**Hand-over after the customer visit: guided rodless air cylinder**

The customer is a specialist maker of pneumatic drives. Dealers sell its products to builders of packing and handling machines. It needs a double-acting rodless air cylinder with its own guided table, because those builders lack room for an extending rod. Volume is 3,000 a year, and works cost should stay near €190.

- **Motion:** 500 mm stroke, up to 1 m/s. 250 N at the unloaded table from 6 bar. Supply may reach 8 bar, filtered and unlubricated.
- **Payload:** 675 N (68 kg) centred on the table, pressing, pulling or sideways, below 0.2 m/s. With 2 kg aboard it must stop itself from 1 m/s at either end.
- **Surroundings:** -10 to +80 °C, cardboard dust.
- **Room:** at most 800 mm long anywhere in the travel. Cross-section within 85 x 85 mm as delivered, with fittings on the table side, hoses excluded. At most 4.5 kg.
- **Mounting:** existing end brackets have four M5 clearance holes on a 27 mm square, around a 25 mm opening.
- **Payload plates:** eight M6 screws in two rows 50 mm apart. In each row the screws span 60 and 120 mm.
- **Air:** G1/8 ports to ISO 1179-1. Deliver one end with a speed control for 6 mm hose and the other with a 1/4 NPT female connection.

Dealers keep few variants. They want to turn each air connection toward the table, away from it or downward, and to add position switches later without drilling. They replace worn guide parts on the machine with hand tools.

The customer machines and assembles in-house. It can't grind long guideways. One person builds each unit at a bench, with no sorting or matching of parts.

## Design

**What the loads ask**

250 N at 6 bar needs 417 mm² before friction. A 20 mm bore gives 188 N, so the bore is 25 mm. Its flat roof, needed for sealing, leaves 482 mm²: 0.6 × 482 = 289 N at 6 bar and 386 N at 8 bar. The thrust path is sized for 386 N, the guide for 675 N.

**No rod, and a table beside the slot**

| Choice | At the brief's limits | Verdict |
|---|---|---|
| Rod cylinder and slide | Body over 500 mm plus 500 mm of rod: over 1,000 mm | Too long |
| Magnetically coupled piston | Must hold 386 N through a wall stout enough to carry a guide; slips if the payload jams | Rejected |
| **Slotted barrel, piston drives through the slot** | 500 + 2 × 100 = 700 mm | Chosen; some leakage, to be measured |
| Two 16 mm steel shafts, held at their ends | 338 N each over 650 mm sags 2.9 mm; the pair weighs 2.1 kg | Too soft and heavy |
| Bought ball rail | Ground steel, likely a large share of €190 | Too dear |
| **Plain-bearing prism rail along the barrel** | Supported along its length, no grinding | Chosen; more friction |

The slot takes the barrel's top, so the rail goes on its side. The 100 mm at each end is cap 22, plug 12, bumper 2 and half the piston 64.

**Closing a slot that the piston must pass**

The slot is 4 mm wide and the piston's neck 3 mm. A steel band 9 mm wide lies inside on the flat roof, and a 15.6 mm band covers the outside. Both stand still while the piston parts them.

Strip 0.15 mm thick bent to R80 sees 210,000 × 0.15 / 160 = 197 MPa, so both bands are hardened stainless. Acetal guides keep them off the aluminium. Magnet strips beside the slot hold both bands in place without pressure. The inner band's edges are ground down to 0.02 mm so that seals close over them.

**Thrust without side load**

Piston, yoke, carrier and two drive blocks push a 45 mm stem on the carriage. The stem clears the carrier by 1 mm, so the blocks pass thrust while the rail takes the payload.

The stem is pushed about 35 mm above the bore's axis. That tips the piston with 386 × 0.035 = 13.5 N m. Two support rings, 98 mm between centres, take 138 N each.

The piston is 6061-T6 with R0.8 roots. Its reversing stress is estimated at 80 MPa against a handbook fatigue strength of about 97 MPa for polished bars, which is a thin margin. A break would let the payload run free, so the metal at these roots must be thickened; how much has to be worked out for an anodised surface and the final bore. Thicker roots part the bands farther, so piston, carrier and barrel must grow longer too.

**A guide set at the bench**

The rail's faces stand at 45°. Under 675 N two faces share the load: 675 / (2 × 0.707) = 477 N each. The smaller face bears on about 5 × 134 mm, or 0.7 MPa, which suits greased acetal on hard-anodised aluminium.

At an assumed friction of 0.15 the guide takes 2 × 477 × 0.15 = 143 N of the 250 N. A sideways 675 N at the table's face acts 20 mm outside the rail's middle and also rolls the carriage. That adds about 13.5 N m / 26 mm = 520 N on each of two faces, so the drag becomes 143 + 0.15 × 1,040 = 299 N. One face then carries about 1,000 N, or 1.5 MPa.

Eight set screws press a steel plate against the upper slide elements and wedge all four into the channel's corners. Each is run up snug, then backed off a sixth of a turn: 0.13 mm, or about 0.05 mm at each face. An element measures 8.4 mm from the channel's corner to its sliding face and grows 8.4 × 87e-6 × 60 = 0.044 mm more than aluminium by 80 °C. With no play it would bind.

The rail's 640 mm² section weighs 1.1 kg in aluminium. In steel it would weigh 3.2 kg and take the unit past 4.5 kg.

**Stopping at the ends**

A fixed tube enters the piston. Its seal traps air for about the last 17 mm, and a needle throttles the escape. With 2 kg aboard, 2.8 kg moves: 1.4 J, plus 250 × 0.017 = 4.3 J of drive. Over 17 mm that needs 335 N, or 7.8 bar mean on the 430 mm² ring. The peak will be higher. At 8 bar the drive gives up to 386 N, which needs 386 + 1.4 / 0.017 = 468 N, or 10.9 bar mean; barrel, bands and caps must be worked out for the peak. A nitrile bumper takes the landing.

**Materials and shop work**

| Pieces | Material | Process |
|---|---|---|
| Barrel, rail, clamp strip, carriage, carrier, drive blocks, outer clamps | Aluminium 6063-T6 | Extruded, sawn, machined; barrel and rail hard anodised; drive blocks anodised black and laser-marked |
| Piston | Aluminium 6061-T6 | Extruded, milled, turned, anodised |
| End caps | Aluminium A380 | Die-cast, machined, lacquered |
| Bands | Stainless 420 | Punched and cut from strip; inner band's edges ground |
| Support rings, cushion tubes, slide elements, shoes, band guides, wipers, covers | Acetal | Injection moulded; support rings part-turned |
| Piston seals, bumpers | Nitrile | Pressed; die-cut |
| Cap screws | 23MnB4, class 8.8 | Cold headed, tapped |
| Needles | Brass C360 | Turned |
| Inner clamps, nuts, pressure plate | Steel DC01 | Laser-cut, zinc plated |
| Felts | Felt | Die-cut |

At 3,000 units a year, profile dies and moulds replace long machining. Most corners of the profiles have a radius of 0.3 mm or more. The barrel is extruded closed: a 1.9 mm bridge keeps the bore round until the slot is milled. Castings and mouldings have draft.

**Air, switches and bought parts**

At 1 m/s, air moves through the 4 mm way in the cap at 482 / 12.6 = 38 m/s. O-rings, cushion seals, standard fasteners, magnets, grease nipples and fittings are bought.

One support ring holds a ring magnet. Grooves in the dovetails on the two free sides take switches. There are no cables. One port has the speed control for 6 mm hose, the other the NPT adapter.

**Bench order and service**

1. Slide in the magnet strips. Build the piston, thread the inner band through it and run both into the barrel.
2. Fit the cushion tubes, slide in the outer band's nuts, clamp the inner band, then add caps and needles.
3. Lay the outer band, screw on the carrier, clamp the band and snap on the dust covers.
4. Fix the rail with its clamp strip. Slide on the carriage, then its elements, plate, felts and wiper plates.
5. Set the guide, fasten the drive blocks and add the fittings.

For new slide elements, a dealer parks the carriage at one end, eases the set screws, removes the inboard grease nipple, frees the wiper plate behind it and draws the elements out along the rail. Piston seals need a fuller strip-down.

**Check against the brief**

- **Stroke, length:** met; 500 mm and 700 mm. The thicker piston's extra length comes out of the 100 mm left.
- **Cross-section:** met; about 74 x 76 mm over knob and screw heads. Either fitting turned away from the table, or the speed control turned downward, takes it past 85 mm.
- **Mass:** met; 3.5 kg planned, about 3.7 kg estimated from the pieces, which leaves 0.8 kg for the larger bore and longer barrel.
- **250 N at 6 bar:** missed at a friction of 0.15; the true friction is to be measured. 39 N is left for friction, but a load at the table's face, 53 mm from the thrust line, costs about 250 × 53 / 94 × 2.8 × 0.15 = 59 N in the guide. The bore must grow, by an amount set by measured friction; this adds mass and means resizing the cushion. The brackets' M5 screws stand 38 mm apart across the bore, so 2 mm walls stop it at 38 - 5 - 4 = 29 mm. The barrel's two unused feed passages, 2 mm from the bore now, must then move or go.
- **1 m/s; 2 kg stop:** to be tested, including peak cushion pressure, once the resized cushion is worked out for 8 bar.
- **675 N:** pressing or pulling, to be tested for breakaway. Sideways at the table's face, missed at a friction of 0.15: 299 N of drag against 250 N of thrust. The larger bore must cover this drag too. 250 N at the table asks 250 + 59 = 309 N after seal friction, only 10 N more, so measured friction decides which of the two sizes the bore; if 29 mm isn't enough, the slide elements need a slicker plastic. Twist of the slit barrel between end brackets is to be tested.
- **8 bar:** missed by the piston, whose roots leave too thin a margin against fatigue. Leakage, slot opening and the thicker piston's fatigue are to be tested.
- **-10 to +80 °C, dust:** to be tested. At 80 °C the guide has almost no play left; if it binds, the set screws must be backed off farther. Felts wipe the rail and an O-ring the barrel.
- **Brackets, payload plates, ports:** met; M5 on a 27 mm square, M6 spanning 60 and 120 mm in rows 50 mm apart, and G1/8. The needles lie inside the 25 mm opening.
- **Turning connections:** met for the three directions; the dust cover blocks the fourth.
- **Switches:** the grooves and magnet are there, so no drilling is needed; sensing through the barrel is to be tested.
- **Guide service:** met; hex keys and a 7 mm spanner do it.
- **Bench work without matching or ground guideways:** met for the piston, as any support ring (24.8 ± 0.07 mm) enters any bore (25 to 25.21 mm). Set screws take up the guide's scatter, but how much the unground rail varies along its length isn't shown; it needs a tolerance within the guide's play.
- **€190:** not costed; a works costing must come before release. Profiles, the plain guide and pieces shared by both ends serve it.

Weak spots to settle with the customer:

- The table has slight play.
- The carriage is free once vented and, mounted upright, would drop its payload. Upright travel, if the customer needs it, takes a brake. Until that is settled, each drive block's ramp is to be laser-marked "LEVEL TRAVEL ONLY"; the mark isn't in the model yet.
- The M6 holes open into the guide, so payload screws may enter 12 mm at most.
- The speed-control knob stands 0.4 mm above the table's plane, so a long payload plate needs relief there.

The model that follows doesn't yet have the larger bore and resized cushion, or the thicker and longer piston with its longer carrier and barrel. The bore, the piston and the works costing hold up its release.

design.py (build123d, millimetres) builds the pieces and their assembly, and ends with product, the parts list, where each made piece names the folder of its shop programs. Its other words: bodies: what moves as one, the first standing still; joins: how the copies of a body hold; joints: a tree, each at 0 in the pose drawn; flexible: thin and springy; stops: copies that meet at the end of a range; order: each copy with the way it comes from, and how far; show: about six seconds of the product at work; stands: false if it is held, hung or bolted down; mounted: what a wall, door or bench holds; bends: pressed aside as the other moves; in_place: wound, tied or threaded where it sits; carries: the load of its use; yearly: how many are made in a year; spec: the ratings, loads, sizes and flows of such a product; drives: what moves each axis; tools: tool points with their payload; tolerances: datums, sizes and fits that matter, by piece. Part 1 of 2:

FILE: design.py
"""Rodless air cylinder, bore 25, stroke 500, with a plain-bearing prism guide.

Sizes are measured from the middle of the bore: x along it, y toward the rail, z out of the slot.
The pieces at the ends have their origin on the barrel's end face, with +x pointing outward.
"""
from math import radians, sqrt, tan

from build123d import *


# Axis
STROKE = 500
DEAD_LENGTH = 100  # end face to the carriage's middle at the stop
LENGTH = STROKE + 2 * DEAD_LENGTH
CARRIAGE_X = -223.5
AXIS_HEIGHT = 32.5
BORE = 25
WORKING_BAR, MOST_BAR, GUIDE_LOAD = 6, 8, 675  # supply pressures; newtons on the table
PISTON_AREA = 482  # the bore, less its flat roof
THRUST, MOST_THRUST = 250, 330  # what seals, bands and guide leave at those pressures

# Shop sizes. ISO metric threads: pitch, clearance hole; socket cap head and key; set screw key
PITCH = {3: 0.5, 4: 0.7, 5: 0.8, 6: 1.0}
CLEAR = {3: 3.4, 4: 4.5, 5: 5.5}
CAP_HEAD = {3: (5.5, 2.5), 4: (7, 3), 5: (8.5, 4)}
SET_KEY = {5: 2.5}
SUNK_HEAD_D, SUNK_KEY = 6.72, 2  # ISO 10642 M3
SUNK_SEAT_D = 6.8
LEAD_IN = 0.3
ROOT_R = 0.5  # small radius on mouldings
DRILL_POINT = 118
MOULD_DRAFT, LEAST_DRAFT, CORE_DRAFT = 1, 0.6, 2

# End cap
CAP_L, CAP_W, CAP_CORNER_R, CAP_EDGE_R, CAP_DRAFT = 22, 41, 5, 2, 1
MOUNT_SQUARE, MOUNT_M = 27, 5
CAP_SEAT_X, CAP_SEAT_D = 5.7, 9.4  # counterbores of the cap screws
CAP_POCKET_W, CAP_POCKET_R0, CAP_POCKET_R1, CAP_POCKET_CORNER = 12.6, 10.8, 18.8, 1.2  # one for each cap position
CAP_POCKET_DEEP, CAP_POCKET_SHORT, CAP_FLOOR_R = 18.5, 4, 0.5
CAP_WAY_D, CAP_WAY_X = 6.4, 12.3
CAP_RECESS_R, CAP_RECESS_W, CAP_RECESS_ARC, CAP_RECESS_DEEP = 7.9, 4.4, 60, 14.5  # cored from the end face
PORT_X = CAP_L / 2
PORT_D, PORT_PITCH, PORT_DRILL = 9.73, 0.907, 8.8  # ISO 228 G1/8
PORT_SEAT_D, PORT_SEAT_DEEP = 16, 0.6  # ISO 1179-1 port: the spot face takes a bonded seal
PORT_THREAD_L, PORT_DEPTH = PORT_SEAT_DEEP + 10, PORT_SEAT_DEEP + 11.5  # 8 of full thread, and the tap's lead
PORT_RING_D, PORT_RING_HOLE, PORT_RING_T = 13.5, 10, 1  # the ring stands proud
PORT_FACE_Y = CAP_W / 2 - PORT_SEAT_DEEP + PORT_RING_T
PORT_WAY_D, PORT_WAY_X, PORT_WAY_L, PORT_STOCK = 4, 8.8, 19.5, 0.35
BLEED_R, BLEED_D, BLEED_CROSS_D, BLEED_CHANNEL_W, BLEED_CHANNEL_DEEP = 6.75, 1.4, 2.5, 1.5, 1  # cushion throttle and its ring channel
NEEDLE_M, NEEDLE_PITCH = 4, 0.5
NEEDLE_BORE_D, NEEDLE_BORE_L, NEEDLE_TAP_L, NEEDLE_ROOM_L = 7, 7.7, 12.2, 15
KEEPER_BORE_D, KEEPER_GROOVE_D, KEEPER_GROOVE_W, KEEPER_GROOVE_AT = 8, 8.4, 0.9, 0.9  # DIN 472 8 x 0.8; the needle's O-ring passes clear
KEEPER_T, KEEPER_BACK_W, KEEPER_TIP_W, KEEPER_LUG_H, KEEPER_LUG_D, KEEPER_EYE_D, KEEPER_LUG_ANGLE = 0.8, 1.1, 0.6, 2.4, 2.2, 1, 40
NEEDLE_LEAD_D, NEEDLE_LEAD_ANGLE, NEEDLE_LEAD_R = 7.7, 15, 1  # ISO 3601-2 lead-in, behind the circlip's groove
NEEDLE_LEAD_FROM = KEEPER_GROOVE_AT + KEEPER_GROOVE_W
NEEDLE_LEAD_TO = NEEDLE_LEAD_FROM + (NEEDLE_LEAD_D - NEEDLE_BORE_D) / 2 / tan(radians(NEEDLE_LEAD_ANGLE))

# Cushion needle, from its head: one turn from shut, and three turns from its retaining ring
NEEDLE_SUNK, NEEDLE_HEAD_D, NEEDLE_HEAD_L = 3.2, 6.9, 3.8
NEEDLE_GROOVE_AT, NEEDLE_GROOVE_W, NEEDLE_GROOVE_D = 1.6, 1.5, 5.4
NEEDLE_RELIEF_D, NEEDLE_THREAD_FROM, NEEDLE_THREAD_TO = 3.2, 4.9, 7.8
NEEDLE_STEM_D, NEEDLE_STEM_TO, NEEDLE_TIP_D, NEEDLE_L = 2.4, 9.2, 0.8, 13.7
NEEDLE_SLOT_W, NEEDLE_SLOT_DEEP = 0.8, 0.9
NEEDLE_RING = (5, 1)

# Cap screw, ISO 898-1 class 8.8: its tapped head is the end mounting thread, so its shank bears the mounting screw's preload
CAP_SCREW_HEAD_D, CAP_SCREW_HEAD_L, CAP_SCREW_L = 9, 16, 20
CAP_SCREW_KEY, CAP_SCREW_SOCKET, CAP_SCREW_TAP_L, CAP_SCREW_DRILL_L = 6, 2.5, 11.5, 13
CAP_SCREW_PLAIN, CAP_SCREW_ROOT_R = 2, 0.3

# Barrel
BARREL_L = LENGTH - 2 * CAP_L
BARREL_W, BARREL_H, BARREL_CORNER_R = 40, 39.5, 1.5
BARREL_TOP = BARREL_H - BARREL_W / 2
DOVETAIL_W, DOVETAIL_H, DOVETAIL_FLANK, SWITCH_GROOVE_W = 22, 2.5, 60, 7
DOVETAIL_LEAN = 1 / tan(radians(DOVETAIL_FLANK))
BARREL_SIDE = BARREL_W / 2 - DOVETAIL_H
DIE_R = 0.4  # least corner of an extrusion
SLOT_W = 4
ROOF_Z, ROOF_BLEND = 11.2, 2  # the inner band lies on the bore's flat roof, which is 1.1 wider than the band
STRIP_GROOVE_Y, STRIP_GROOVE_W, STRIP_GROOVE_Z, STRIP_GROOVE_H = 4, 2, 15.25, 5.8
STRIP_LIP_Z0, STRIP_LIP_Z1 = 13.7, 17.4  # the lips that keep the magnet strips in
PASSAGE_D, PASSAGE_Y, PASSAGE_Z = 3.5, 7.8, -14.3  # for single-end feed
BARREL_TAP_L, BORE_MOUTH_D, BORE_PILOT_D, BORE_PILOT_L = 17, 26, 22, 2.5

# Bands: magnetic stainless spring strip
BAND_T = 0.15
BAND_R, INNER_ANGLE, OUTER_ANGLE = 80, 9, 7  # the wave that travels with the piston bends them to 200 MPa
INNER_W, INNER_TAIL, FEATHER_EDGE, FEATHER_ANGLE = 9, 3.5, 0.02, 6
INNER_Z = ROOF_Z - BAND_T
OUTER_W, OUTER_RECESS_W, OUTER_RECESS_DEEP, OUTER_RECESS_FLANK, OUTER_SHORT = 15.6, 16, 0.2, 0.35, 1
OUTER_Z = BARREL_TOP - OUTER_RECESS_DEEP

# Band clamps: each band has its own, and a slot to be drawn straight by
LOCK_M, LOCK_PLAY, NUT_L, NUT_W, NUT_T = 3, 1, 6, 9.6, 2
INNER_SCREW_X, INNER_SCREW_L, INNER_WASHER_D, INNER_WASHER_T, INNER_SEAT_W, INNER_SEAT_Z = -3.2, 5, 7, 0.5, 7.6, 13.5
INNER_SLOT_W, HOOK_HOLE_X, HOOK_HOLE_D = 3.2, 1.6, 1.5
OUTER_SCREW_X, OUTER_SCREW_L = -10.2, 8
CLAMP_L, CLAMP_W, CLAMP_FOOT_W, CLAMP_H, CLAMP_LAND, CLAMP_RAMP = 9.2, 13, 10, 2.2, 0.3, (0.4, 1)
CLAMP_Z = OUTER_Z + BAND_T
COVER_PLAY, STRIP_END_PLAY = 0.1, 0.4
CLAMP_BACK = OUTER_SCREW_X + CLAMP_L / 2 + COVER_PLAY
MAGNET_STRIP = (BARREL_L + 2 * OUTER_SCREW_X - NUT_L - STRIP_END_PLAY, 1.8, 5.5)

# Dust cover
COVER_L, COVER_W, COVER_TOP, COVER_WALL, COVER_CORNER_R, COVER_EDGE_R = 19.5, 31, 23, 0.9, 1.1, 0.8
TONGUE_L, TONGUE_W, TONGUE_Z = 15.5, 15, 19.5
BARB_X, BARB_L, BARB_CATCH, BARB_LAND, BARB_RELEASE = -10, 3.5, 0.3, 0.15, 40
COVER_STOP_W, PRY_W, PRY_H = 5, 5, 0.8

# Cushion tube and bumper
PLUG_L, PLUG_D, PLUG_PLAY, FLANGE_D, FLANGE_T, FLANGE_RECESS_D = 12, 24.8, 0.1, 28, 2, 28.2
FLANGE_RECESS_DEEP = FLANGE_T + 0.1
PLUG_GROOVE_X, PLUG_GROOVE_W, PLUG_CORD, PLUG_GLAND = -8.6, 2.6, 2, 1.6
PLUG_ROOM_D, PLUG_ROOM_TOP, PLUG_FLOOR_X, PLUG_HUB_D, PLUG_BLEED_D = 16.8, 7.2, -1.2, 10.4, 1.2
NUT_PLAY, NUT_POCKET_Z = 0.1, 8.8
VENTS, VENT_W, VENT_DEEP = 3, 1.6, 1
TUBE_D, TUBE_L, TUBE_WAY_D, TUBE_NOSE, TUBE_LEAD = 8.1, 21.5, 4.8, 1.5, 0.5
FACE_CORD, FACE_GLAND, FACE_GROOVE_W, FACE_GRIP = 1.5, 1.1, 1.9, 0.1
FACE_RINGS = (8, 17)
BUMPER_D, BUMPER_T, BUMPER_HOLE = 21.5, 2, 7.3  # 90 Shore A, stretched over the tube

# Piston
PISTON_END = DEAD_LENGTH - CAP_L - PLUG_L - BUMPER_T
PISTON_D, PISTON_TOP, PISTON_HOLLOW_D, SHOULDER_X = 24, 10.7, 12.4, 42
TUNNEL_W, TUNNEL_TOP, NOTCH_L, NOTCH_Z = 10, 8.6, 10, 6.5
SPIGOT_D, SPIGOT_L, SPIGOT_GROOVE_D, SPIGOT_GROOVE_W, SPIGOT_CHAMFER = 18.4, 5, 17.3, 2, 0.6
SPIGOT_RAMP = (SPIGOT_D - SPIGOT_GROOVE_D) / 2  # at 45 degrees, so that the support ring pulls off
YOKE_L, YOKE_W, NECK_W, YOKE_Z0, YOKE_Z1, YOKE_CORNER = 40, 26.6, 3, 20.8, 25.5, 2.5
BAND_WAY_W, BAND_WAY_Z, YOKE_WEB_W, YOKE_WEB_Z = 16.4, 22.1, 15.2, 20
YOKE_ROOT_R = 0.8  # where the thrust bends the tunnel's roof and the yoke's web, both ways at every stroke
YOKE_SCREW_M, YOKE_SCREW_X, YOKE_SCREW_Y, YOKE_SCREW_L = 3, 16, 10.7, 10
SHOE_L, SHOE_W, SHOE_PLAY, PEG_X, PEG_D, PEG_L, PEG_GRIP = 27, 4.6, 0.1, 9, 2.5, 3, 0.1
PEG_RIBS, PEG_FLUTE_D, PEG_FLUTE_R = 8, 0.8, 1.5

# Band guides
SADDLE_PROUD, BAND_GAP = 0.5, 0.03  # they hold both bands this far off the aluminium
SADDLE_Z, DIP_Z = BAND_WAY_Z + SADDLE_PROUD, TUNNEL_TOP - SADDLE_PROUD
SADDLE_W, SADDLE_UNDER_Z, SADDLE_PLAY, DIP_W = 14, 20.5, 0.1, 9.5
FOOT_W, FOOT_RIM_Z, FOOT_PEG_Y, FOOT_PEG_DEEP = 18.6, 7.4, 7.7, 3.6

# Support ring with its seals and the sensing magnet
RING_D, RING_FLAT_PLAY, RING_ROOM_D, RING_ROOM_TOP, RING_ROOM_X = 24.8, 0.15, 18.7, 8.8, 53.4
RING_LIMIT = 0.07  # on its diameter, each way
CATCH_Y, CATCH_W, CATCH_RAMP, CATCH_PLAY = 8.85, 6.4, 1.2, 0.1
CATCH_X = SHOULDER_X + SPIGOT_GROOVE_W + CATCH_Y - SPIGOT_GROOVE_D / 2 - CATCH_PLAY
FINGER_W, FINGER_SLIT, FINGER_Y = 9.6, 1.2, 10.8
RING_HUB_D, RING_HUB_X, CUSHION_BORE_D, CUSHION_BORE_X = 11.8, 40.9, 8.8, 42.5  # the tube stays 2 off the floor at the stop
SEAL_X, SEAL_GROOVE_W, SEAL_GROOVE_D, SEAL_KEY_Z, RING_NOSE_D, RING_NOSE_CHAMFER = 56, 5.4, 16.5, 7.3, 21.5, 0.6
CUSHION_MOUTH_D, CUSHION_GROOVE_D, CUSHION_GROOVE_X, CUSHION_GROOVE_W = 10, 12, 59.2, 3.6
CUSHION_SEAL_W, CUSHION_SEAL_GRIP, CUSHION_LIP_L, CUSHION_LIP_T, CUSHION_LIP_GRIP = 3.4, 0.28, 3, 0.6, 0.35
GUIDE_L, GUIDE_W = 3.5, 9.6
SEAL_W, SEAL_HEEL, SEAL_REACH, SEAL_GRIP, SEAL_LIP_T, SEAL_CUP_DEEP = 5, 0.3, 0.45, 0.2, 1, 3
MAGNET_D, MAGNET_HOLE, MAGNET_T, SPACER_T = 17, 12, 3, 1.5

# Carrier, its wipers and the drive blocks
CARRIER_L, CARRIER_W, CARRIER_Z0, CARRIER_TOP = 117, 33, 20, 31
CARRIER_POCKET = (YOKE_L + 0.1, YOKE_W + 0.3, 2.6)  # length, width, corner radius
LOOP_CORD, LOOP_Y, LOOP_X, LOOP_CORNER_R = 1.5, 15.5, 58.2, 3
LOOP_TOP = BARREL_TOP + LOOP_CORD
WIPER_X0, WIPER_X1, WIPER_TOP = 53.5, 59.2, 22.8
WIPER_TONGUE_X, WIPER_TONGUE_R = 47.3, 0.7
WIPER_PEG_X, WIPER_PEG_Y, WIPER_PEG_DEEP, WIPER_WALL, WIPER_PLAY = 56, 12, 4, 1.6, 0.2
BLOCK_M, BLOCK_SPAN, BLOCK_ROWS, BLOCK_SCREW_L = 5, 65, 25, 14
CARRIER_TAP_L, CARRIER_DRILL_L = 8, 9.3
BLOCK_H, BLOCK_TOE_H, BLOCK_RAMP_L = 6.5, 1.5, 16
WASHER_D, WASHER_HOLE, WASHER_T, WASHER_RIBS = 10, 5.1, 1, 24

# Rail
RAIL_L, RAIL_W, RAIL_TOP, PRISM_Y, PRISM_NOSE, PRISM_FOOT_Y = 650, 47, 39, 33, 1.2, 28.4
RAIL_NECK_W, JAW_Y = 36, 17.8
RAIL_SCREW_M, RAIL_SCREWS, RAIL_SCREW_PITCH, RAIL_SCREW_Y, RAIL_SCREW_L = 4, 13, 50, 23.6, 10
RAIL_SEAT_D, RAIL_SEAT_DEEP = 7.6, 4.2
RAIL_FACE_Z, RAIL_FLANK_Y, STRIP_DRAW, STRIP_PLAY = 10.5, 26.1, 0.6, 0.1
RELIEF_Z0, RELIEF_Z1, RELIEF_Y = -8, 3, 26.5
END_BREAK, SEAT_BREAK = 0.3, 0.2  # chamfers round the cut ends of rail and clamp strip, and on the counterbores

# Carriage
CARRIAGE_L, CARRIAGE_W, TABLE_Y, TABLE_W, FLANK_Y0, FLANK_Y1 = 142, 72.5, 53, 64, 22.5, 47
FLANK_Z = CARRIAGE_W - TABLE_W / 2
STEM_W, STEM_T, STEM_FILLET = 45, 8.5, 2
CHANNEL_H, CHANNEL_Z, MOUTH_W, ADJUST_ROOM = 15, 28.5, 38.6, 0.8
TABLE_M, TABLE_SPANS, TABLE_ROWS = 6, (60, 120), 50
ADJUSTER_M, ADJUSTER_PITCH, ADJUSTER_ROWS, ADJUSTER_L, BRAKE_PORT_MOUTH = 5, 40, 9, 10, 6.4
PLATE_T, PLATE_PLAY, PLATE_CORNER_R = 2, 0.5, 1
END_SCREW_M, END_SCREW_Y, END_SCREW_Z, END_SCREW_L = 4, 45.5, 27.5, 10
END_TAP_L, END_DRILL_L = 6.1, 7.2
NIPPLE_M, NIPPLE_Y, NIPPLE_Z, NIPPLE_AF, NIPPLE_H, NIPPLE_L = 5, 46.5, -14, 7, 5, 10  # off the ports' line, clear of their fittings
NIPPLE_TAP_L, GREASE_L, GREASE_D, GREASE_AT = 7, 15, 3, 12.5

# Slide elements
ELEMENT_L, ELEMENT_W, ELEMENT_PLAY, ELEMENT_CHAMFER = 141.2, 6.5, 0.05, 0.4  # its play, at the ends and on the rail, leaves room to grow at 80 C
ELEMENT_WALL, ELEMENT_RIB, ELEMENT_CELLS, ELEMENT_CELL_DEEP = 2, 1.6, 12, 4.6
GREASE_GROOVE_W, GREASE_GROOVE_DEEP = 2.5, 0.6

# Wiper plates and felts
END_PLATE_T, END_PLATE_Y0, END_PLATE_Y1, END_PLATE_CORNER_R, END_PLATE_PLAY = 5, 23.5, 52, 1.5, 0.3
FELT_T, FELT_WIDE, FELT_SQUEEZE, FELT_WIPE, FELT_Y0, FELT_PLAY, FELT_CORNER_R = 3, 3.2, 0.5, 0.5, 25.2, 0.1, 1
END_CELL_Y, END_CELL_H, END_CELLS = 47.2, 6, ((-21, 4.4), (-2, 14.4), (15.3, 15.8))  # z and length of each
END_CORES = ((39.5, 4.5), (27.3, 3.6))  # y and diameter

# Air fittings, from the port's face
FITTING_THREAD_L, FITTING_WAY_D = 6, 5
ADAPTER_AF, ADAPTER_L, ADAPTER_TURN = 17, 16, 20
ADAPTER_MOUTH_D, ADAPTER_MOUTH_L = 13.7, 11  # 1/4 NPT
VALVE_NECK_D, VALVE_NECK_L, BANJO_D, BANJO_L, VALVE_AF, VALVE_HEX_L = 11.5, 3, 14.5, 12.5, 11, 4.5
VALVE_STEM_D, VALVE_NUT_AT, VALVE_NUT_AF, VALVE_NUT_L, VALVE_KNOB_D, VALVE_L = 4, 25, 9, 3, 8, 32.5
VALVE_CONE_D, VALVE_CONE_L = 9, 1.5
VALVE_CORE_D, VALVE_COLLAR_L, ELBOW_D, ELBOW_L, HOSE_D = 9, 1, 11.5, 20, 6

BOTTOM = (Align.CENTER, Align.CENTER, Align.MIN)
TOP = (Align.CENTER, Align.CENTER, Align.MAX)
MOUNT_POINTS = [(y * MOUNT_SQUARE / 2, z * MOUNT_SQUARE / 2) for y, z in ((1, 1), (-1, -1), (-1, 1), (1, -1))]
RAIL_SCREW_XS = [(k - (RAIL_SCREWS - 1) / 2) * RAIL_SCREW_PITCH for k in range(RAIL_SCREWS)]
YOKE_SCREW_POINTS = [(x * YOKE_SCREW_X, y * YOKE_SCREW_Y) for x in (-1, 1) for y in (-1, 1)]
PEG_POINTS = [(x * PEG_X, y * YOKE_SCREW_Y) for x in (-1, 1) for y in (-1, 1)]
WIPER_PEG_POINTS = [(x * WIPER_PEG_X, y * WIPER_PEG_Y) for x in (-1, 1) for y in (-1, 1)]
BLOCK_POINTS = [(x * BLOCK_SPAN / 2, y * BLOCK_ROWS / 2) for x in (-1, 1) for y in (-1, 1)]
ADJUSTER_POINTS = [((k - 1.5) * ADJUSTER_PITCH, PRISM_Y + y * ADJUSTER_ROWS / 2) for k in range(4) for y in (-1, 1)]
TABLE_POINTS = [(x, z * TABLE_ROWS / 2) for z in (-1, 1) for x in sorted(s * span / 2 for span in TABLE_SPANS for s in (-1, 1))]
FOOT_PEG_POINTS = [(x * (YOKE_L + NOTCH_L) / 2, y * FOOT_PEG_Y) for x in (-1, 1) for y in (-1, 1)]


# Features that several pieces share
def across(x):
    """The plane across the bore at x; its sketch axes are y and z."""
    return Plane.YZ.offset(x)


def slab(x0, x1, y0, y1, z0, z1):
    with BuildPart() as block:
        with Locations((x0, y0, z0)):
            Box(x1 - x0, y1 - y0, z1 - z0, align=Align.MIN)
    return block.part.solid()


def hole(at, along, d, depth, thread=None, mouth=None, point=DRILL_POINT):
    """The room of a drilled hole; thread is (diameter, length), mouth the diameter of a 90 degree countersink."""
    first = thread[0] if thread else d
    outline = [(0, 0), ((mouth or first) / 2, 0)]
    if mouth:
        outline.append((first / 2, (mouth - first) / 2))
    if thread:
        outline += [(first / 2, thread[1]), (d / 2, thread[1])]
    outline += [(d / 2, depth), (0, depth + d / 2 / tan(radians(point / 2)))]
    with BuildPart() as room:
        with BuildSketch(Plane.XZ):
            Polygon(*outline, align=None)
        revolve(axis=Axis.Z)
    return Plane(at, z_dir=along).location * room.part


def tapped(at, along, m, length, depth, point=DRILL_POINT):
    return hole(at, along, m - PITCH[m], depth, (m, length), m + 2 * LEAD_IN, point)


def turned(outline):
    """A section of (x, radius) points, to revolve about the x axis; a third number rounds that corner."""
    with BuildSketch() as section:
        Polygon(*[point[:2] for point in outline], align=None)
        for x, y, radius in (point for point in outline if len(point) > 2):
            fillet(section.vertices().sort_by_distance((x, y, 0))[0], radius)
    return section.sketch


def flatted(d, flat, blend=0):
    """A disc with a flat on top, where the inner band lies."""
    with BuildSketch() as disc:
        Circle(d / 2)
        split(bisect_by=Plane.XZ.offset(-flat), keep=Keep.TOP)
        if blend:
            fillet(disc.vertices().group_by(Axis.Y)[-1], blend)
    return disc.sketch


def prism_points(grow=0.0, foot=PRISM_FOOT_Y):
    """The rail's head, grown all round; its faces stand at 45 degrees."""
    apex = RAIL_W / 2 + PRISM_NOSE / 2 + grow * sqrt(2)
    nose, top = RAIL_W / 2 + grow, RAIL_TOP + grow
    upper = [(top, apex - (top - PRISM_Y)), (PRISM_Y + apex - nose, nose), (PRISM_Y - apex + nose, nose), (foot, apex - (PRISM_Y - foot))]
    return upper + [(y, -z) for y, z in reversed(upper)]


def dovetail_z(y):
    """Half the width of the barrel's dovetail at y."""
    return DOVETAIL_W / 2 - (BARREL_W / 2 - y) * DOVETAIL_LEAN


def rail_flank_z(y):
    """The flank on the rail's foot at y; it slopes the other way from the dovetail's."""
    return RAIL_FACE_Z - (y - RAIL_FLANK_Y) * DOVETAIL_LEAN


# Barrel, bands and their clamps
def barrel_section():
    """As extruded: a bridge between the upper lips holds the bore round, until the slot is milled through it."""
    undercut, bore = DOVETAIL_H * DOVETAIL_LEAN, flatted(BORE, ROOF_Z, ROOF_BLEND)
    recess = [(OUTER_RECESS_W / 2, OUTER_Z), (OUTER_RECESS_W / 2 + OUTER_RECESS_FLANK, BARREL_TOP)]
    with BuildSketch() as section:
        with Locations((0, (BARREL_TOP - BARREL_SIDE) / 2)):
            RectangleRounded(2 * BARREL_SIDE, BARREL_TOP + BARREL_SIDE, BARREL_CORNER_R)
        with PolarLocations(0, 3, start_angle=180, angular_range=270):
            for side in (1, -1):  # each dovetail is parted by the groove for switches
                Polygon(*[(BARREL_SIDE, side * (SWITCH_GROOVE_W / 2 + undercut)), (BARREL_W / 2, side * SWITCH_GROOVE_W / 2),
                          (BARREL_W / 2, side * DOVETAIL_W / 2), (BARREL_SIDE, side * dovetail_z(BARREL_SIDE))][::side], align=None)
        fillet([v for v in section.vertices() if min(abs(v.X), abs(v.Y)) < DOVETAIL_W / 2 + 1], DIE_R)
        add(bore, mode=Mode.SUBTRACT)
        Polygon(*recess, *[(-y, z) for y, z in reversed(recess)], align=None, mode=Mode.SUBTRACT)
        Rectangle(SLOT_W, STRIP_LIP_Z1, align=(Align.CENTER, Align.MIN), mode=Mode.SUBTRACT)
        with Locations((0, STRIP_LIP_Z0)):
            Rectangle(2 * STRIP_GROOVE_Y, STRIP_LIP_Z1 - STRIP_LIP_Z0, align=(Align.CENTER, Align.MIN), mode=Mode.SUBTRACT)
        with Locations((0, STRIP_GROOVE_Z)), GridLocations(2 * STRIP_GROOVE_Y, 0, 2, 1):
            Rectangle(STRIP_GROOVE_W, STRIP_GROOVE_H, mode=Mode.SUBTRACT)
        fillet([v for v in section.vertices() if abs(v.X) <= STRIP_GROOVE_Y + STRIP_GROOVE_W / 2 and v.Y > 0], LEAD_IN)
        with Locations(*MOUNT_POINTS):
            Circle((MOUNT_M - PITCH[MOUNT_M]) / 2, mode=Mode.SUBTRACT)
        with Locations((PASSAGE_Y, PASSAGE_Z), (-PASSAGE_Y, PASSAGE_Z)):
            Circle(PASSAGE_D / 2, mode=Mode.SUBTRACT)
    return section.sketch


def make_barrel():
    section = barrel_section()
    with BuildPart() as barrel:
        extrude(Plane.YZ * section, BARREL_L / 2, dir=(1, 0, 0), both=True)
        with BuildSketch(Plane.XY.offset(BARREL_TOP)):
            Rectangle(BARREL_L, SLOT_W)
        extrude(amount=STRIP_LIP_Z1 - BARREL_TOP, mode=Mode.SUBTRACT)
        with BuildSketch(Plane.XY.offset(BARREL_TOP)):  # seats of the inner band's screws
            with GridLocations(BARREL_L, 0, 2, 1):
                SlotCenterToCenter(-2 * INNER_SCREW_X, INNER_SEAT_W)
        extrude(amount=INNER_SEAT_Z - BARREL_TOP, mode=Mode.SUBTRACT)
        for end in (1, -1):
            x, inward = end * BARREL_L / 2, (-end, 0, 0)
            add([tapped((x, y, z), inward, MOUNT_M, BARREL_TAP_L, BARREL_TAP_L + 1) for y, z in MOUNT_POINTS], mode=Mode.SUBTRACT)
            add(hole((x, 0, 0), inward, BORE_PILOT_D, BORE_PILOT_L, mouth=BORE_MOUTH_D), mode=Mode.SUBTRACT)
    return barrel.part


def band_tangent(angle):
    return BAND_R * tan(radians(angle / 2))


def band_path(half_length, seat, lifted, angle):
    """Corners (x, z) of a band's middle line. The band is flat strip, which the piston's guides bend as it passes."""
    start = YOKE_L / 2 + band_tangent(angle)
    end = start + abs(lifted - seat) / tan(radians(angle))
    corners = [(-half_length, seat), (CARRIAGE_X - end, seat), (CARRIAGE_X - start, lifted),
               (CARRIAGE_X + start, lifted), (CARRIAGE_X + end, seat), (half_length, seat)]
    return [(x, z + BAND_T / 2) for x, z in corners]


INNER_PATH = band_path(BARREL_L / 2 + INNER_TAIL, INNER_Z, DIP_Z - BAND_GAP - BAND_T, INNER_ANGLE)
INNER_LANDS = INNER_PATH[-2][0] + band_tangent(INNER_ANGLE) - CARRIAGE_X  # from the piston's middle to where the band is back on the roof
OUTER_PATH = band_path(BARREL_L / 2 - OUTER_SHORT, OUTER_Z, SADDLE_Z + BAND_GAP, OUTER_ANGLE)


def band(path, outline):
    """A strip along its path; the outline is half its section, from the middle of the strip."""
    with BuildPart() as strip:
        with BuildLine(Plane.XZ) as line:
            FilletPolyline(*path, radius=BAND_R)
        with BuildSketch(across(path[0][0])):
            with Locations((0, path[0][1])):
                Polygon(*outline, *[(-y, z) for y, z in reversed(outline)], align=None)
        sweep(path=line.wire())
    return strip.part


def make_inner_band():
    """Its edges are ground to a feather on the piston's side, so that lips and O-rings close over them."""
    bevel = (BAND_T - FEATHER_EDGE) / tan(radians(FEATHER_ANGLE))
    strip = band(INNER_PATH, [(INNER_W / 2 - bevel, -BAND_T / 2), (INNER_W / 2, BAND_T / 2 - FEATHER_EDGE), (INNER_W / 2, BAND_T / 2)])
    with BuildPart() as inner:
        add(strip)
        with BuildSketch(Plane.XY.offset(INNER_Z)):
            with GridLocations(BARREL_L + 2 * INNER_SCREW_X, 0, 2, 1):
                SlotCenterToCenter(2 * LOCK_PLAY, INNER_SLOT_W)
            with GridLocations(BARREL_L + 2 * HOOK_HOLE_X, 0, 2, 1):  # a hook draws the band straight
                Circle(HOOK_HOLE_D / 2)
        extrude(amount=1, both=True, mode=Mode.SUBTRACT)
    return inner.part


FORK_L = LOCK_PLAY - OUTER_SCREW_X - OUTER_SHORT


def make_outer_band():
    """Its forked ends slide under their clamps, and let a key through to the inner band's screws."""
    strip = band(OUTER_PATH, [(OUTER_W / 2, -BAND_T / 2), (OUTER_W / 2, BAND_T / 2)])
    with BuildPart() as outer:
        add(strip)
        with BuildSketch(Plane.XY.offset(OUTER_Z)):
            with GridLocations(BARREL_L - 2 * OUTER_SHORT, 0, 2, 1):
                SlotCenterToCenter(2 * FORK_L, CLEAR[LOCK_M])
        extrude(amount=1, both=True, mode=Mode.SUBTRACT)
    return outer.part


def make_inner_band_clamp():
    """A tapped plate. Its screw bears on the slot's lower lips and draws it up, squeezing the inner band against the roof.
    The same plate, under the upper lips, is the nut of the outer band's clamp."""
    with BuildPart() as clamp:
        with BuildSketch():
            RectangleRounded(NUT_L, NUT_W, ROOT_R)
        extrude(amount=NUT_T)
        with Locations((0, 0, NUT_T)):
            CounterSinkHole(LOCK_M / 2, LOCK_M / 2 + LEAD_IN, counter_sink_angle=90)
    return clamp.part


BEAD_H = CLAMP_H - CLAMP_RAMP[1] - CLAMP_LAND
RELEASE_RISE = 1 / tan(radians(BARB_RELEASE))


def outer_clamp_section():
    """A bead along each side takes the dust cover's barbs, with a ramp on and a ramp off."""
    ramp_w, ramp_h = CLAMP_RAMP
    under = BEAD_H - ramp_w * RELEASE_RISE
    half = [(CLAMP_FOOT_W / 2, 0), (CLAMP_W / 2 - ramp_w, under), (CLAMP_W / 2, BEAD_H), (CLAMP_W / 2, CLAMP_H - ramp_h), (CLAMP_W / 2 - ramp_w, CLAMP_H)]
    with BuildSketch() as section:
        Polygon(*half, *[(-y, z) for y, z in reversed(half)], align=None)
        fillet(section.vertices(), DIE_R)
    return section.sketch


def make_outer_band_clamp():
    section = outer_clamp_section()
    with BuildPart() as clamp:
        extrude(Plane.YZ * section, CLAMP_L / 2, dir=(1, 0, 0), both=True)
        with Locations((0, 0, CLAMP_H)):
            CounterSinkHole(CLEAR[LOCK_M] / 2, SUNK_SEAT_D / 2, counter_sink_angle=90)
    return clamp.part


def make_dust_cover():
    """The tongue is an open channel, whose thin roof lets the barbs spread under a thumb."""
    roof, room_y = COVER_TOP - COVER_WALL, TONGUE_W / 2 - COVER_WALL
    tip_y, tip_z = CLAMP_W / 2 - BARB_CATCH, CLAMP_Z + BEAD_H - BARB_CATCH * RELEASE_RISE
    with BuildPart() as cover:
        with BuildSketch(Plane.XY.offset(TONGUE_Z)) as plan:
            Rectangle(COVER_L, COVER_W, align=(Align.MIN, Align.CENTER))
            Rectangle(TONGUE_L, TONGUE_W, align=(Align.MAX, Align.CENTER))
            fillet(plan.vertices(), COVER_CORNER_R)
        extrude(amount=COVER_TOP - TONGUE_Z, taper=MOULD_DRAFT)
        fillet(cover.faces().sort_by(Axis.Z)[-1].edges(), COVER_EDGE_R)
        add(slab(-COVER_PLAY, COVER_L, -COVER_W, COVER_W, TONGUE_Z, CAP_W / 2), mode=Mode.SUBTRACT)  # it lies on the cap
        with BuildSketch(Plane.XY.offset(roof)):
            with Locations((COVER_L / 2, 0)):
                RectangleRounded(COVER_L - 2 * COVER_WALL, COVER_W - 2 * COVER_WALL, ROOT_R)
            Rectangle(-2 * BARB_X, 2 * room_y)
        extrude(amount=TONGUE_Z - roof, mode=Mode.SUBTRACT)
        with BuildSketch(across(BARB_X)):
            with Locations((0, roof)):
                Rectangle(2 * room_y, COVER_TOP - TONGUE_Z, align=(Align.CENTER, Align.MAX))
        extrude(amount=-TONGUE_L, taper=-LEAST_DRAFT, mode=Mode.SUBTRACT)
        with BuildSketch(across(BARB_X)):  # barbs
            wall = room_y + BARB_LAND
            Polygon((wall, TONGUE_Z), (wall, tip_z + (wall - tip_y) * RELEASE_RISE), (tip_y, tip_z), (tip_y, tip_z - BARB_LAND), (room_y, TONGUE_Z), align=None)
            mirror(about=Plane.YZ)
        extrude(amount=-BARB_L)
        add(slab(CLAMP_BACK, CLAMP_BACK + COVER_WALL, -COVER_STOP_W / 2, COVER_STOP_W / 2, CAP_W / 2, roof))  # it stops against the clamp
        with Locations((COVER_L, 0, CAP_W / 2)):  # a screwdriver lifts it by this notch
            Box(4 * COVER_WALL, PRY_W, 2 * PRY_H, mode=Mode.SUBTRACT)
    return cover.part


# Ends
def cap_casting(stock=0.0):
    """The end cap as it leaves the die, with stock on the faces that seat and seal."""
    slope, core_slope = tan(radians(CAP_DRAFT)), tan(radians(CORE_DRAFT))
    with BuildPart() as cap:
        with BuildSketch(across(-stock)):
            RectangleRounded(CAP_W + 2 * stock * slope, CAP_W + 2 * stock * slope, CAP_CORNER_R)
        extrude(amount=CAP_L + stock, taper=CAP_DRAFT)
        fillet(cap.faces().sort_by(Axis.X)[-1].edges(), CAP_EDGE_R)
        for angle in (0, 90, 180, 270):  # pockets for the inner band's tail; the one under the port is short
            with BuildSketch(across(-stock)):
                with PolarLocations((CAP_POCKET_R0 + CAP_POCKET_R1) / 2, 1, angle):
                    grow = 2 * stock * core_slope
                    RectangleRounded(CAP_POCKET_R1 - CAP_POCKET_R0 + grow, CAP_POCKET_W + grow, CAP_POCKET_CORNER)
            extrude(amount=(CAP_POCKET_DEEP if angle else CAP_POCKET_SHORT) + stock, taper=CORE_DRAFT, mode=Mode.SUBTRACT)
        with BuildSketch(across(CAP_L)):
            for middle in (90, 270):
                with BuildLine(mode=Mode.PRIVATE) as arc:
                    CenterArc((0, 0), CAP_RECESS_R, middle - CAP_RECESS_ARC / 2, CAP_RECESS_ARC)
                SlotArc(arc.edge(), CAP_RECESS_W)
        extrude(amount=CAP_RECESS_DEEP, dir=(-1, 0, 0), taper=CORE_DRAFT, mode=Mode.SUBTRACT)
        with BuildSketch(across(CAP_L)):
            with Locations((-BLEED_R, 0)):
                Circle(NEEDLE_BORE_D / 2 - PORT_STOCK)
        extrude(amount=NEEDLE_BORE_L - PORT_STOCK, dir=(-1, 0, 0), taper=CORE_DRAFT, mode=Mode.SUBTRACT)
        floors = [face for face in cap.faces().filter_by(Axis.X) if 0 < face.center().X < CAP_L - 1]
        fillet([edge for face in floors for edge in face.edges()], CAP_FLOOR_R)
        with BuildSketch(Plane((PORT_X, CAP_W / 2, 0), z_dir=(0, -1, 0))):
            Circle(PORT_DRILL / 2 - PORT_STOCK)
        extrude(amount=PORT_DEPTH - PORT_STOCK, taper=CORE_DRAFT, mode=Mode.SUBTRACT)
        with BuildSketch(across(-stock)):
            Circle(FLANGE_RECESS_D / 2 - stock)
        extrude(amount=FLANGE_RECESS_DEEP, taper=CORE_DRAFT if stock else 0, mode=Mode.SUBTRACT)
        with BuildSketch(across(CAP_WAY_X)):
            Circle(CAP_WAY_D / 2 - (CAP_WAY_X - FLANGE_RECESS_DEEP) * core_slope)
        extrude(amount=-CAP_WAY_X, taper=-CORE_DRAFT, mode=Mode.SUBTRACT)
        for d, amount in ((CAP_SEAT_D, CAP_L - CAP_SEAT_X), (CLEAR[MOUNT_M], -CAP_SEAT_X - stock)):
            with BuildSketch(across(CAP_SEAT_X)):
                with Locations(*MOUNT_POINTS):
                    Circle(d / 2)
            extrude(amount=amount, taper=-CORE_DRAFT / 2, mode=Mode.SUBTRACT)
    return cap.part


def make_end_cap():
    casting = cap_casting()
    port, inward = (PORT_X, CAP_W / 2, 0), (0, -1, 0)
    needle, along = (CAP_L, -BLEED_R, 0), (-1, 0, 0)
    seal_bore = turned([(-NEEDLE_LEAD_FROM, 0), (-NEEDLE_LEAD_FROM, NEEDLE_LEAD_D / 2), (-NEEDLE_LEAD_TO, NEEDLE_BORE_D / 2, NEEDLE_LEAD_R),
                        (-NEEDLE_BORE_L, NEEDLE_BORE_D / 2), (-NEEDLE_BORE_L, 0)])
    with BuildPart() as cap:
        add(casting)
        add(hole(port, inward, PORT_SEAT_D, PORT_SEAT_DEEP, point=180), mode=Mode.SUBTRACT)
        add(hole(port, inward, PORT_DRILL, PORT_DEPTH, (PORT_D, PORT_THREAD_L), point=180), mode=Mode.SUBTRACT)
        add(hole((PORT_WAY_X, CAP_W / 2, 0), inward, PORT_WAY_D, PORT_WAY_L), mode=Mode.SUBTRACT)
        add(hole((PORT_WAY_X, CAP_W / 2, 0), inward, BLEED_CROSS_D, CAP_W / 2 + BLEED_R), mode=Mode.SUBTRACT)
        add(hole(needle, along, KEEPER_BORE_D, NEEDLE_LEAD_FROM, mouth=KEEPER_BORE_D + 2 * LEAD_IN, point=180), mode=Mode.SUBTRACT)
        revolve((Pos(needle) * seal_bore).faces(), Axis(needle, along), mode=Mode.SUBTRACT)
        add(hole(needle, along, NEEDLE_M - NEEDLE_PITCH, NEEDLE_ROOM_L, (NEEDLE_M, NEEDLE_TAP_L)), mode=Mode.SUBTRACT)
        add(hole(needle, along, BLEED_D, CAP_L - FLANGE_RECESS_DEEP - BLEED_CHANNEL_DEEP), mode=Mode.SUBTRACT)
        add(hole((CAP_L - KEEPER_GROOVE_AT, -BLEED_R, 0), along, KEEPER_GROOVE_D, KEEPER_GROOVE_W, point=180), mode=Mode.SUBTRACT)
        with BuildSketch(across(FLANGE_RECESS_DEEP)):  # the ring channel leads the cushion's air to the needle in any cap position
            Circle(BLEED_R + BLEED_CHANNEL_W / 2)
            Circle(BLEED_R - BLEED_CHANNEL_W / 2, mode=Mode.SUBTRACT)
        extrude(amount=BLEED_CHANNEL_DEEP, mode=Mode.SUBTRACT)
    return cap.part


def cap_screw_outline(shank_d):
    """(radius, z) from the tip round to the top of the head."""
    head_r, shank_r = CAP_SCREW_HEAD_D / 2, shank_d / 2
    return [(0, -CAP_SCREW_L), (shank_r - LEAD_IN, -CAP_SCREW_L), (shank_r, LEAD_IN - CAP_SCREW_L), (shank_r, 0), (head_r, 0),
            (head_r, CAP_SCREW_HEAD_L - LEAD_IN), (head_r - LEAD_IN, CAP_SCREW_HEAD_L), (0, CAP_SCREW_HEAD_L)]


def make_cap_screw():
    blank_d = MOUNT_M - 0.65 * PITCH[MOUNT_M]
    with BuildPart() as screw:
        with BuildSketch(Plane.XZ) as section:
            Polygon(*cap_screw_outline(blank_d), align=None)
            fillet(section.vertices().sort_by_distance((blank_d / 2, 0, 0))[0], CAP_SCREW_ROOT_R)
        revolve(axis=Axis.Z)
        with Locations((0, 0, -CAP_SCREW_L)):
            Cylinder(MOUNT_M / 2, CAP_SCREW_L - CAP_SCREW_PLAIN, align=BOTTOM)
        with BuildSketch(Plane.XY.offset(CAP_SCREW_HEAD_L)):
            RegularPolygon(CAP_SCREW_KEY / 2, 6, major_radius=False)
        extrude(amount=-CAP_SCREW_SOCKET, mode=Mode.SUBTRACT)
        add(hole((0, 0, CAP_SCREW_HEAD_L), (0, 0, -1), MOUNT_M - PITCH[MOUNT_M], CAP_SCREW_DRILL_L, (MOUNT_M, CAP_SCREW_TAP_L)), mode=Mode.SUBTRACT)
    return screw.part


def make_cushion_needle():
    """Along x, from the head to the tip."""
    head_r, thread_r = NEEDLE_HEAD_D / 2, NEEDLE_M / 2
    groove_end = NEEDLE_GROOVE_AT + NEEDLE_GROOVE_W
    section = turned([(0, 0), (0, head_r), (NEEDLE_GROOVE_AT, head_r), (NEEDLE_GROOVE_AT, NEEDLE_GROOVE_D / 2),
                      (groove_end, NEEDLE_GROOVE_D / 2), (groove_end, head_r), (NEEDLE_HEAD_L, head_r), (NEEDLE_HEAD_L, NEEDLE_RELIEF_D / 2),
                      (NEEDLE_THREAD_FROM, NEEDLE_RELIEF_D / 2), (NEEDLE_THREAD_FROM, thread_r), (NEEDLE_THREAD_TO - LEAD_IN, thread_r),
                      (NEEDLE_THREAD_TO + thread_r - LEAD_IN - NEEDLE_STEM_D / 2, NEEDLE_STEM_D / 2),
                      (NEEDLE_STEM_TO, NEEDLE_STEM_D / 2), (NEEDLE_L, NEEDLE_TIP_D / 2), (NEEDLE_L, 0)])
    with BuildPart() as needle:
        revolve(section.faces(), Axis.X)
        Box(2 * NEEDLE_SLOT_DEEP, NEEDLE_SLOT_W, 2 * NEEDLE_HEAD_D, mode=Mode.SUBTRACT)
    return needle.part


def make_cushion_tube():
    """It plugs the bore under the inner band. The face O-rings lie against their grooves' outer walls, on each side of the cap's ring channel."""
    slope = tan(radians(LEAST_DRAFT))
    plug_r, tube_end = PLUG_D / 2, -PLUG_L - TUBE_L
    tip_r, room_l = TUBE_D / 2 - TUBE_L * slope, PLUG_L + PLUG_FLOOR_X
    section = turned([(FLANGE_T, TUBE_WAY_D / 2 + (FLANGE_T - tube_end) * slope), (FLANGE_T, FLANGE_D / 2), (0, FLANGE_D / 2), (0, plug_r),
                      (TUBE_LEAD - PLUG_L, plug_r - PLUG_L * slope), (-PLUG_L, plug_r - TUBE_LEAD), (-PLUG_L, PLUG_ROOM_D / 2),
                      (PLUG_FLOOR_X, PLUG_ROOM_D / 2 - room_l * slope, ROOT_R), (PLUG_FLOOR_X, PLUG_HUB_D / 2 + room_l * slope, ROOT_R), (-PLUG_L, PLUG_HUB_D / 2),
                      (-PLUG_L, TUBE_D / 2), (tube_end + TUBE_NOSE, tip_r), (tube_end, tip_r - TUBE_LEAD), (tube_end, TUBE_WAY_D / 2)])
    root = flatted(BORE - 2 * PLUG_GLAND, ROOF_Z - PLUG_GLAND)
    with BuildPart() as tube:
        revolve(section.faces(), Axis.X)
        add(slab(-PLUG_L, FLANGE_T, -FLANGE_D, FLANGE_D, INNER_Z - PLUG_PLAY, FLANGE_D), mode=Mode.SUBTRACT)
        with BuildSketch(across(PLUG_GROOVE_X)):
            Circle(FLANGE_D / 2)
            add(root, mode=Mode.SUBTRACT)
        extrude(amount=PLUG_GROOVE_W / 2, both=True, mode=Mode.SUBTRACT)
        with BuildSketch(across(FLANGE_T)):
            for bore in reversed(FACE_RINGS):
                outer = (bore - FACE_GRIP) / 2 + FACE_CORD
                Circle(outer)
                Circle(outer - FACE_GROOVE_W, mode=Mode.SUBTRACT)
        extrude(amount=-FACE_GLAND, mode=Mode.SUBTRACT)
        add(hole((FLANGE_T, 0, -BLEED_R), (-1, 0, 0), PLUG_BLEED_D, FLANGE_T - PLUG_FLOOR_X, point=180), mode=Mode.SUBTRACT)
        with BuildSketch(Plane.XZ):  # the wall thickens under the inner band's clamp
            Polygon((-PLUG_L, PLUG_ROOM_TOP), (0, PLUG_ROOM_TOP - PLUG_L * slope), (0, NUT_POCKET_Z), (-PLUG_L, NUT_POCKET_Z), align=None)
        extrude(amount=NUT_W / 2, both=True)
        with BuildSketch(Plane.XY.offset(NUT_POCKET_Z)):
            with Locations((INNER_SCREW_X, 0)):
                RectangleRounded(NUT_L + 2 * NUT_PLAY, NUT_W + 2 * NUT_PLAY, ROOT_R)
        extrude(amount=2 * NUT_T, taper=-LEAST_DRAFT, mode=Mode.SUBTRACT)
        with BuildSketch(across(-PLUG_L)):  # the cushion's air passes under the bumper by these grooves
            with PolarLocations((PLUG_ROOM_D + PLUG_HUB_D) / 4, VENTS, 270):
                Rectangle(plug_r, VENT_W, align=(Align.MIN, Align.CENTER))
        extrude(amount=VENT_DEEP, mode=Mode.SUBTRACT)
    return tube.part


def make_bumper():
    with BuildPart() as bumper:
        Cylinder(BUMPER_D / 2, BUMPER_T, align=BOTTOM)
        Hole(BUMPER_HOLE / 2)
    return bumper.part


# Piston group
def piston_section():
    def is_root(corner):
        return abs(corner.X) < NECK_W or round(corner.Y, 2) in (TUNNEL_TOP, BAND_WAY_Z)

    body = flatted(PISTON_D, PISTON_TOP)
    with BuildSketch() as section:
        add(body)
        Rectangle(NECK_W, YOKE_Z0, align=(Align.CENTER, Align.MIN))
        with Locations((0, YOKE_Z0)):
            Rectangle(YOKE_W, YOKE_Z1 - YOKE_Z0, align=(Align.CENTER, Align.MIN))
        with Locations((0, YOKE_WEB_Z)):
            Rectangle(YOKE_WEB_W, YOKE_Z1 - YOKE_WEB_Z, align=(Align.CENTER, Align.MIN))
        with Locations((0, BAND_WAY_Z)):  # the outer band's way
            Rectangle(BAND_WAY_W, YOKE_Z1, align=(Align.CENTER, Align.MIN), mode=Mode.SUBTRACT)
        Circle(PISTON_HOLLOW_D / 2, mode=Mode.SUBTRACT)
        Rectangle(TUNNEL_W, TUNNEL_TOP, align=(Align.CENTER, Align.MIN), mode=Mode.SUBTRACT)  # the inner band's tunnel
        fillet([v for v in section.vertices() if v.Y > 1 and not is_root(v)], LEAD_IN)
        fillet([v for v in section.vertices() if is_root(v)], YOKE_ROOT_R)
    return section.sketch

def make_piston():
    end, groove_end = SHOULDER_X + SPIGOT_L, SHOULDER_X + SPIGOT_GROOVE_W
    section = piston_section()
    chips = turned([(SHOULDER_X, PISTON_D), (SHOULDER_X, SPIGOT_GROOVE_D / 2), (groove_end, SPIGOT_GROOVE_D / 2), (groove_end + SPIGOT_RAMP, SPIGOT_D / 2),
                    (end - SPIGOT_CHAMFER, SPIGOT_D / 2), (end, SPIGOT_D / 2 - SPIGOT_CHAMFER), (end, PISTON_D)])
    with BuildPart() as piston:
        extrude(Plane.YZ * section, end, dir=(1, 0, 0))
        add(slab(YOKE_L / 2, YOKE_L / 2 + NOTCH_L, -YOKE_W, YOKE_W, NOTCH_Z, YOKE_Z1), mode=Mode.SUBTRACT)
        add(slab(YOKE_L / 2, end, -YOKE_W, YOKE_W, PISTON_D / 2, YOKE_Z1), mode=Mode.SUBTRACT)
        add(slab(YOKE_L / 2, end, -TUNNEL_W / 2, TUNNEL_W / 2, NOTCH_Z, YOKE_Z1), mode=Mode.SUBTRACT)
        revolve(chips.faces(), Axis.X, mode=Mode.SUBTRACT)
        with BuildSketch(Plane.XY.offset(YOKE_Z0)):
            with Locations((YOKE_L / 2, YOKE_W / 2), (YOKE_L / 2, -YOKE_W / 2)):
                RegularPolygon(YOKE_CORNER, 4)
        extrude(amount=YOKE_Z1 - YOKE_Z0, mode=Mode.SUBTRACT)
        mirror(about=Plane.YZ)
        with Locations(*[(x, y, YOKE_Z1) for x, y in YOKE_SCREW_POINTS]):
            CounterSinkHole(YOKE_SCREW_M / 2, YOKE_SCREW_M / 2 + LEAD_IN, YOKE_Z1 - YOKE_Z0, 90)
        with Locations(*[(x, y, YOKE_Z1) for x, y in PEG_POINTS]):
            Hole(PEG_D / 2, YOKE_Z1 - YOKE_Z0)
        add([hole((x, y, NOTCH_Z), (0, 0, -1), PEG_D, FOOT_PEG_DEEP) for x, y in FOOT_PEG_POINTS], mode=Mode.SUBTRACT)
    return piston.part


def band_curve(z, way):
    """What lies beyond a guide's face: the face leaves z at the yoke's end, and curves up (1) or down (-1) with the band."""
    start, end, far = YOKE_L / 2, YOKE_L / 2 + NOTCH_L, z - way * NOTCH_L
    tip = (end, z + way * (BAND_R - sqrt(BAND_R**2 - NOTCH_L**2)))
    with BuildSketch() as room:
        with BuildLine():
            RadiusArc((start, z), tip, -way * BAND_R)
            Polyline(tip, (end, far), (start, far), (start, z))
        make_face()
    return room.sketch


def make_band_guide():
    """It stands in the notch at each end of the yoke and parts the bands: the outer rides over its saddle, the inner under its foot."""
    slope, middle, half = tan(radians(MOULD_DRAFT)), (YOKE_L + NOTCH_L) / 2, NOTCH_L / 2 - SADDLE_PLAY
    outline = [(FOOT_W / 2, NOTCH_Z), (FOOT_W / 2, FOOT_RIM_Z), (TUNNEL_W / 2, PISTON_TOP - LEAD_IN), (NECK_W / 2, PISTON_TOP),
               (NECK_W / 2, SADDLE_UNDER_Z - LEAD_IN), (SADDLE_W / 2, SADDLE_UNDER_Z), (SADDLE_W / 2, YOKE_Z1)]
    saddle, dip, peg = band_curve(SADDLE_Z, -1), band_curve(DIP_Z, 1), ribbed_peg()
    with BuildPart() as guide:
        with BuildSketch(across(middle)) as section:
            Polygon(*outline, *[(-y, z) for y, z in reversed(outline)], align=None)
            fillet([v for v in section.vertices() if abs(v.X) < NECK_W], ROOT_R)
        extrude(amount=half, both=True)
        with BuildSketch():  # its ends have draft to both sides
            with Locations((middle, 0)):
                ends = [(half - FOOT_W * slope, -FOOT_W), (half, 0), (half - FOOT_W * slope, FOOT_W)]
                Polygon(*ends, *[(-x, -y) for x, y in ends], align=None)
        extrude(amount=YOKE_Z1, mode=Mode.INTERSECT)
        extrude(Plane.XZ * saddle, SADDLE_W, dir=(0, 1, 0), both=True, mode=Mode.SUBTRACT)
        extrude(Plane.XZ * dip, DIP_W / 2, dir=(0, 1, 0), both=True, mode=Mode.SUBTRACT)
        with Locations(*[Location((x, y, NOTCH_Z), (180, 0, 0)) for x, y in FOOT_PEG_POINTS if x > 0]):
            add(peg)
    return guide.part


def ring_moulding():
    """The support ring as it leaves the mould: a cup with two sprung fingers for the piston's spigot, and a closed hub for the cushion tube.
    The fingers open by hand; inside the barrel the bore keeps them shut."""
    slope, flat = tan(radians(MOULD_DRAFT)), INNER_Z - RING_FLAT_PLAY
    ring_r, room_r, room_l = RING_D / 2, RING_ROOM_D / 2, RING_ROOM_X - SHOULDER_X
    groove_end = SEAL_X + SEAL_GROOVE_W
    section = turned([(RING_HUB_X, 0), (RING_HUB_X, RING_HUB_D / 2 - (RING_ROOM_X - RING_HUB_X) * slope), (RING_ROOM_X, RING_HUB_D / 2),
                      (RING_ROOM_X, room_r - room_l * slope), (SHOULDER_X, room_r), (SHOULDER_X, ring_r - LEAD_IN), (SHOULDER_X + LEAD_IN, ring_r),
                      (SEAL_X, ring_r), (SEAL_X, SEAL_GROOVE_D / 2, LEAD_IN), (groove_end, SEAL_GROOVE_D / 2, LEAD_IN), (groove_end, RING_NOSE_D / 2),
                      (PISTON_END - RING_NOSE_CHAMFER, RING_NOSE_D / 2), (PISTON_END, RING_NOSE_D / 2 - RING_NOSE_CHAMFER),
                      (PISTON_END, CUSHION_MOUTH_D / 2 + LEAD_IN), (PISTON_END - LEAD_IN, CUSHION_MOUTH_D / 2),
                      (CUSHION_GROOVE_X, CUSHION_MOUTH_D / 2 - (PISTON_END - CUSHION_GROOVE_X) * slope), (CUSHION_GROOVE_X, CUSHION_BORE_D / 2),
                      (CUSHION_BORE_X, CUSHION_BORE_D / 2 - (CUSHION_GROOVE_X - CUSHION_BORE_X) * slope, ROOT_R), (CUSHION_BORE_X, 0)])
    guide_x, slit_z = SHOULDER_X - GUIDE_L, (FINGER_W + FINGER_SLIT) / 2
    with BuildPart() as ring:
        revolve(section.faces(), Axis.X)
        with BuildSketch():  # a flat on each side of the cup, with a ramp at its mouth
            Polygon((SHOULDER_X, room_r + 1), (SHOULDER_X, room_r), (SHOULDER_X + CATCH_RAMP, CATCH_Y),
                    (RING_ROOM_X, CATCH_Y - (room_l - CATCH_RAMP) * slope), (RING_ROOM_X, room_r + 1), align=None)
            mirror(about=Plane.XZ)
        extrude(amount=CATCH_W / 2, both=True)
        for side in (1, -1):
            for y, start, zs, width in ((CATCH_Y - LEAD_IN, CATCH_X, [0], CATCH_W + LEAD_IN),  # the spigot's collar catches in this window
                                        (FINGER_Y, CATCH_X, [0], FINGER_W + FINGER_SLIT),  # it thins the finger's legs
                                        (RING_HUB_D / 2, guide_x, [-slit_z, slit_z], FINGER_SLIT)):
                with BuildSketch(Plane((start, side * y, 0), (1, 0, 0), (0, side, 0))):
                    with Locations(*[(0, z) for z in zs]):
                        Rectangle(RING_ROOM_X - LEAD_IN - start, width, align=(Align.MIN, Align.CENTER))
                extrude(amount=ring_r, taper=-LEAST_DRAFT, mode=Mode.SUBTRACT)
        with BuildSketch(Plane.XZ):  # the band guide, keyed in the piston's slot
            Polygon((guide_x, RING_ROOM_TOP), (RING_ROOM_X, RING_ROOM_TOP - (RING_ROOM_X - guide_x) * tan(radians(LEAST_DRAFT))),
                    (RING_ROOM_X, flat), (guide_x, flat), align=None)
        extrude(amount=GUIDE_W / 2, both=True)
        with BuildSketch(Plane.YZ.offset(SEAL_X)):  # a flat in the groove keys the seal
            with Locations((0, SEAL_KEY_Z)):
                Polygon((0, 0), (ring_r, -ring_r * slope), (ring_r, ring_r), (-ring_r, ring_r), (-ring_r, -ring_r * slope), align=None)
        extrude(amount=SEAL_GROOVE_W, mode=Mode.SUBTRACT)
        with BuildSketch(Plane.XZ):  # the flat falls away with the band's own curve
            low = (guide_x, flat - BAND_R + sqrt(BAND_R**2 - (INNER_LANDS - guide_x)**2))
            with BuildLine():
                RadiusArc(low, (INNER_LANDS, flat), BAND_R)
                Polyline((INNER_LANDS, flat), (PISTON_END, flat), (PISTON_END, RING_D), (guide_x, RING_D), low)
            make_face()
        extrude(amount=RING_D, both=True, mode=Mode.SUBTRACT)
    return ring.part


def make_support_ring():
    moulding = ring_moulding()
    with BuildPart() as ring:
        add(moulding)
        with BuildSketch(across(CUSHION_GROOVE_X)):
            Circle(CUSHION_GROOVE_D / 2)
        extrude(amount=CUSHION_GROOVE_W, mode=Mode.SUBTRACT)
    return ring.part
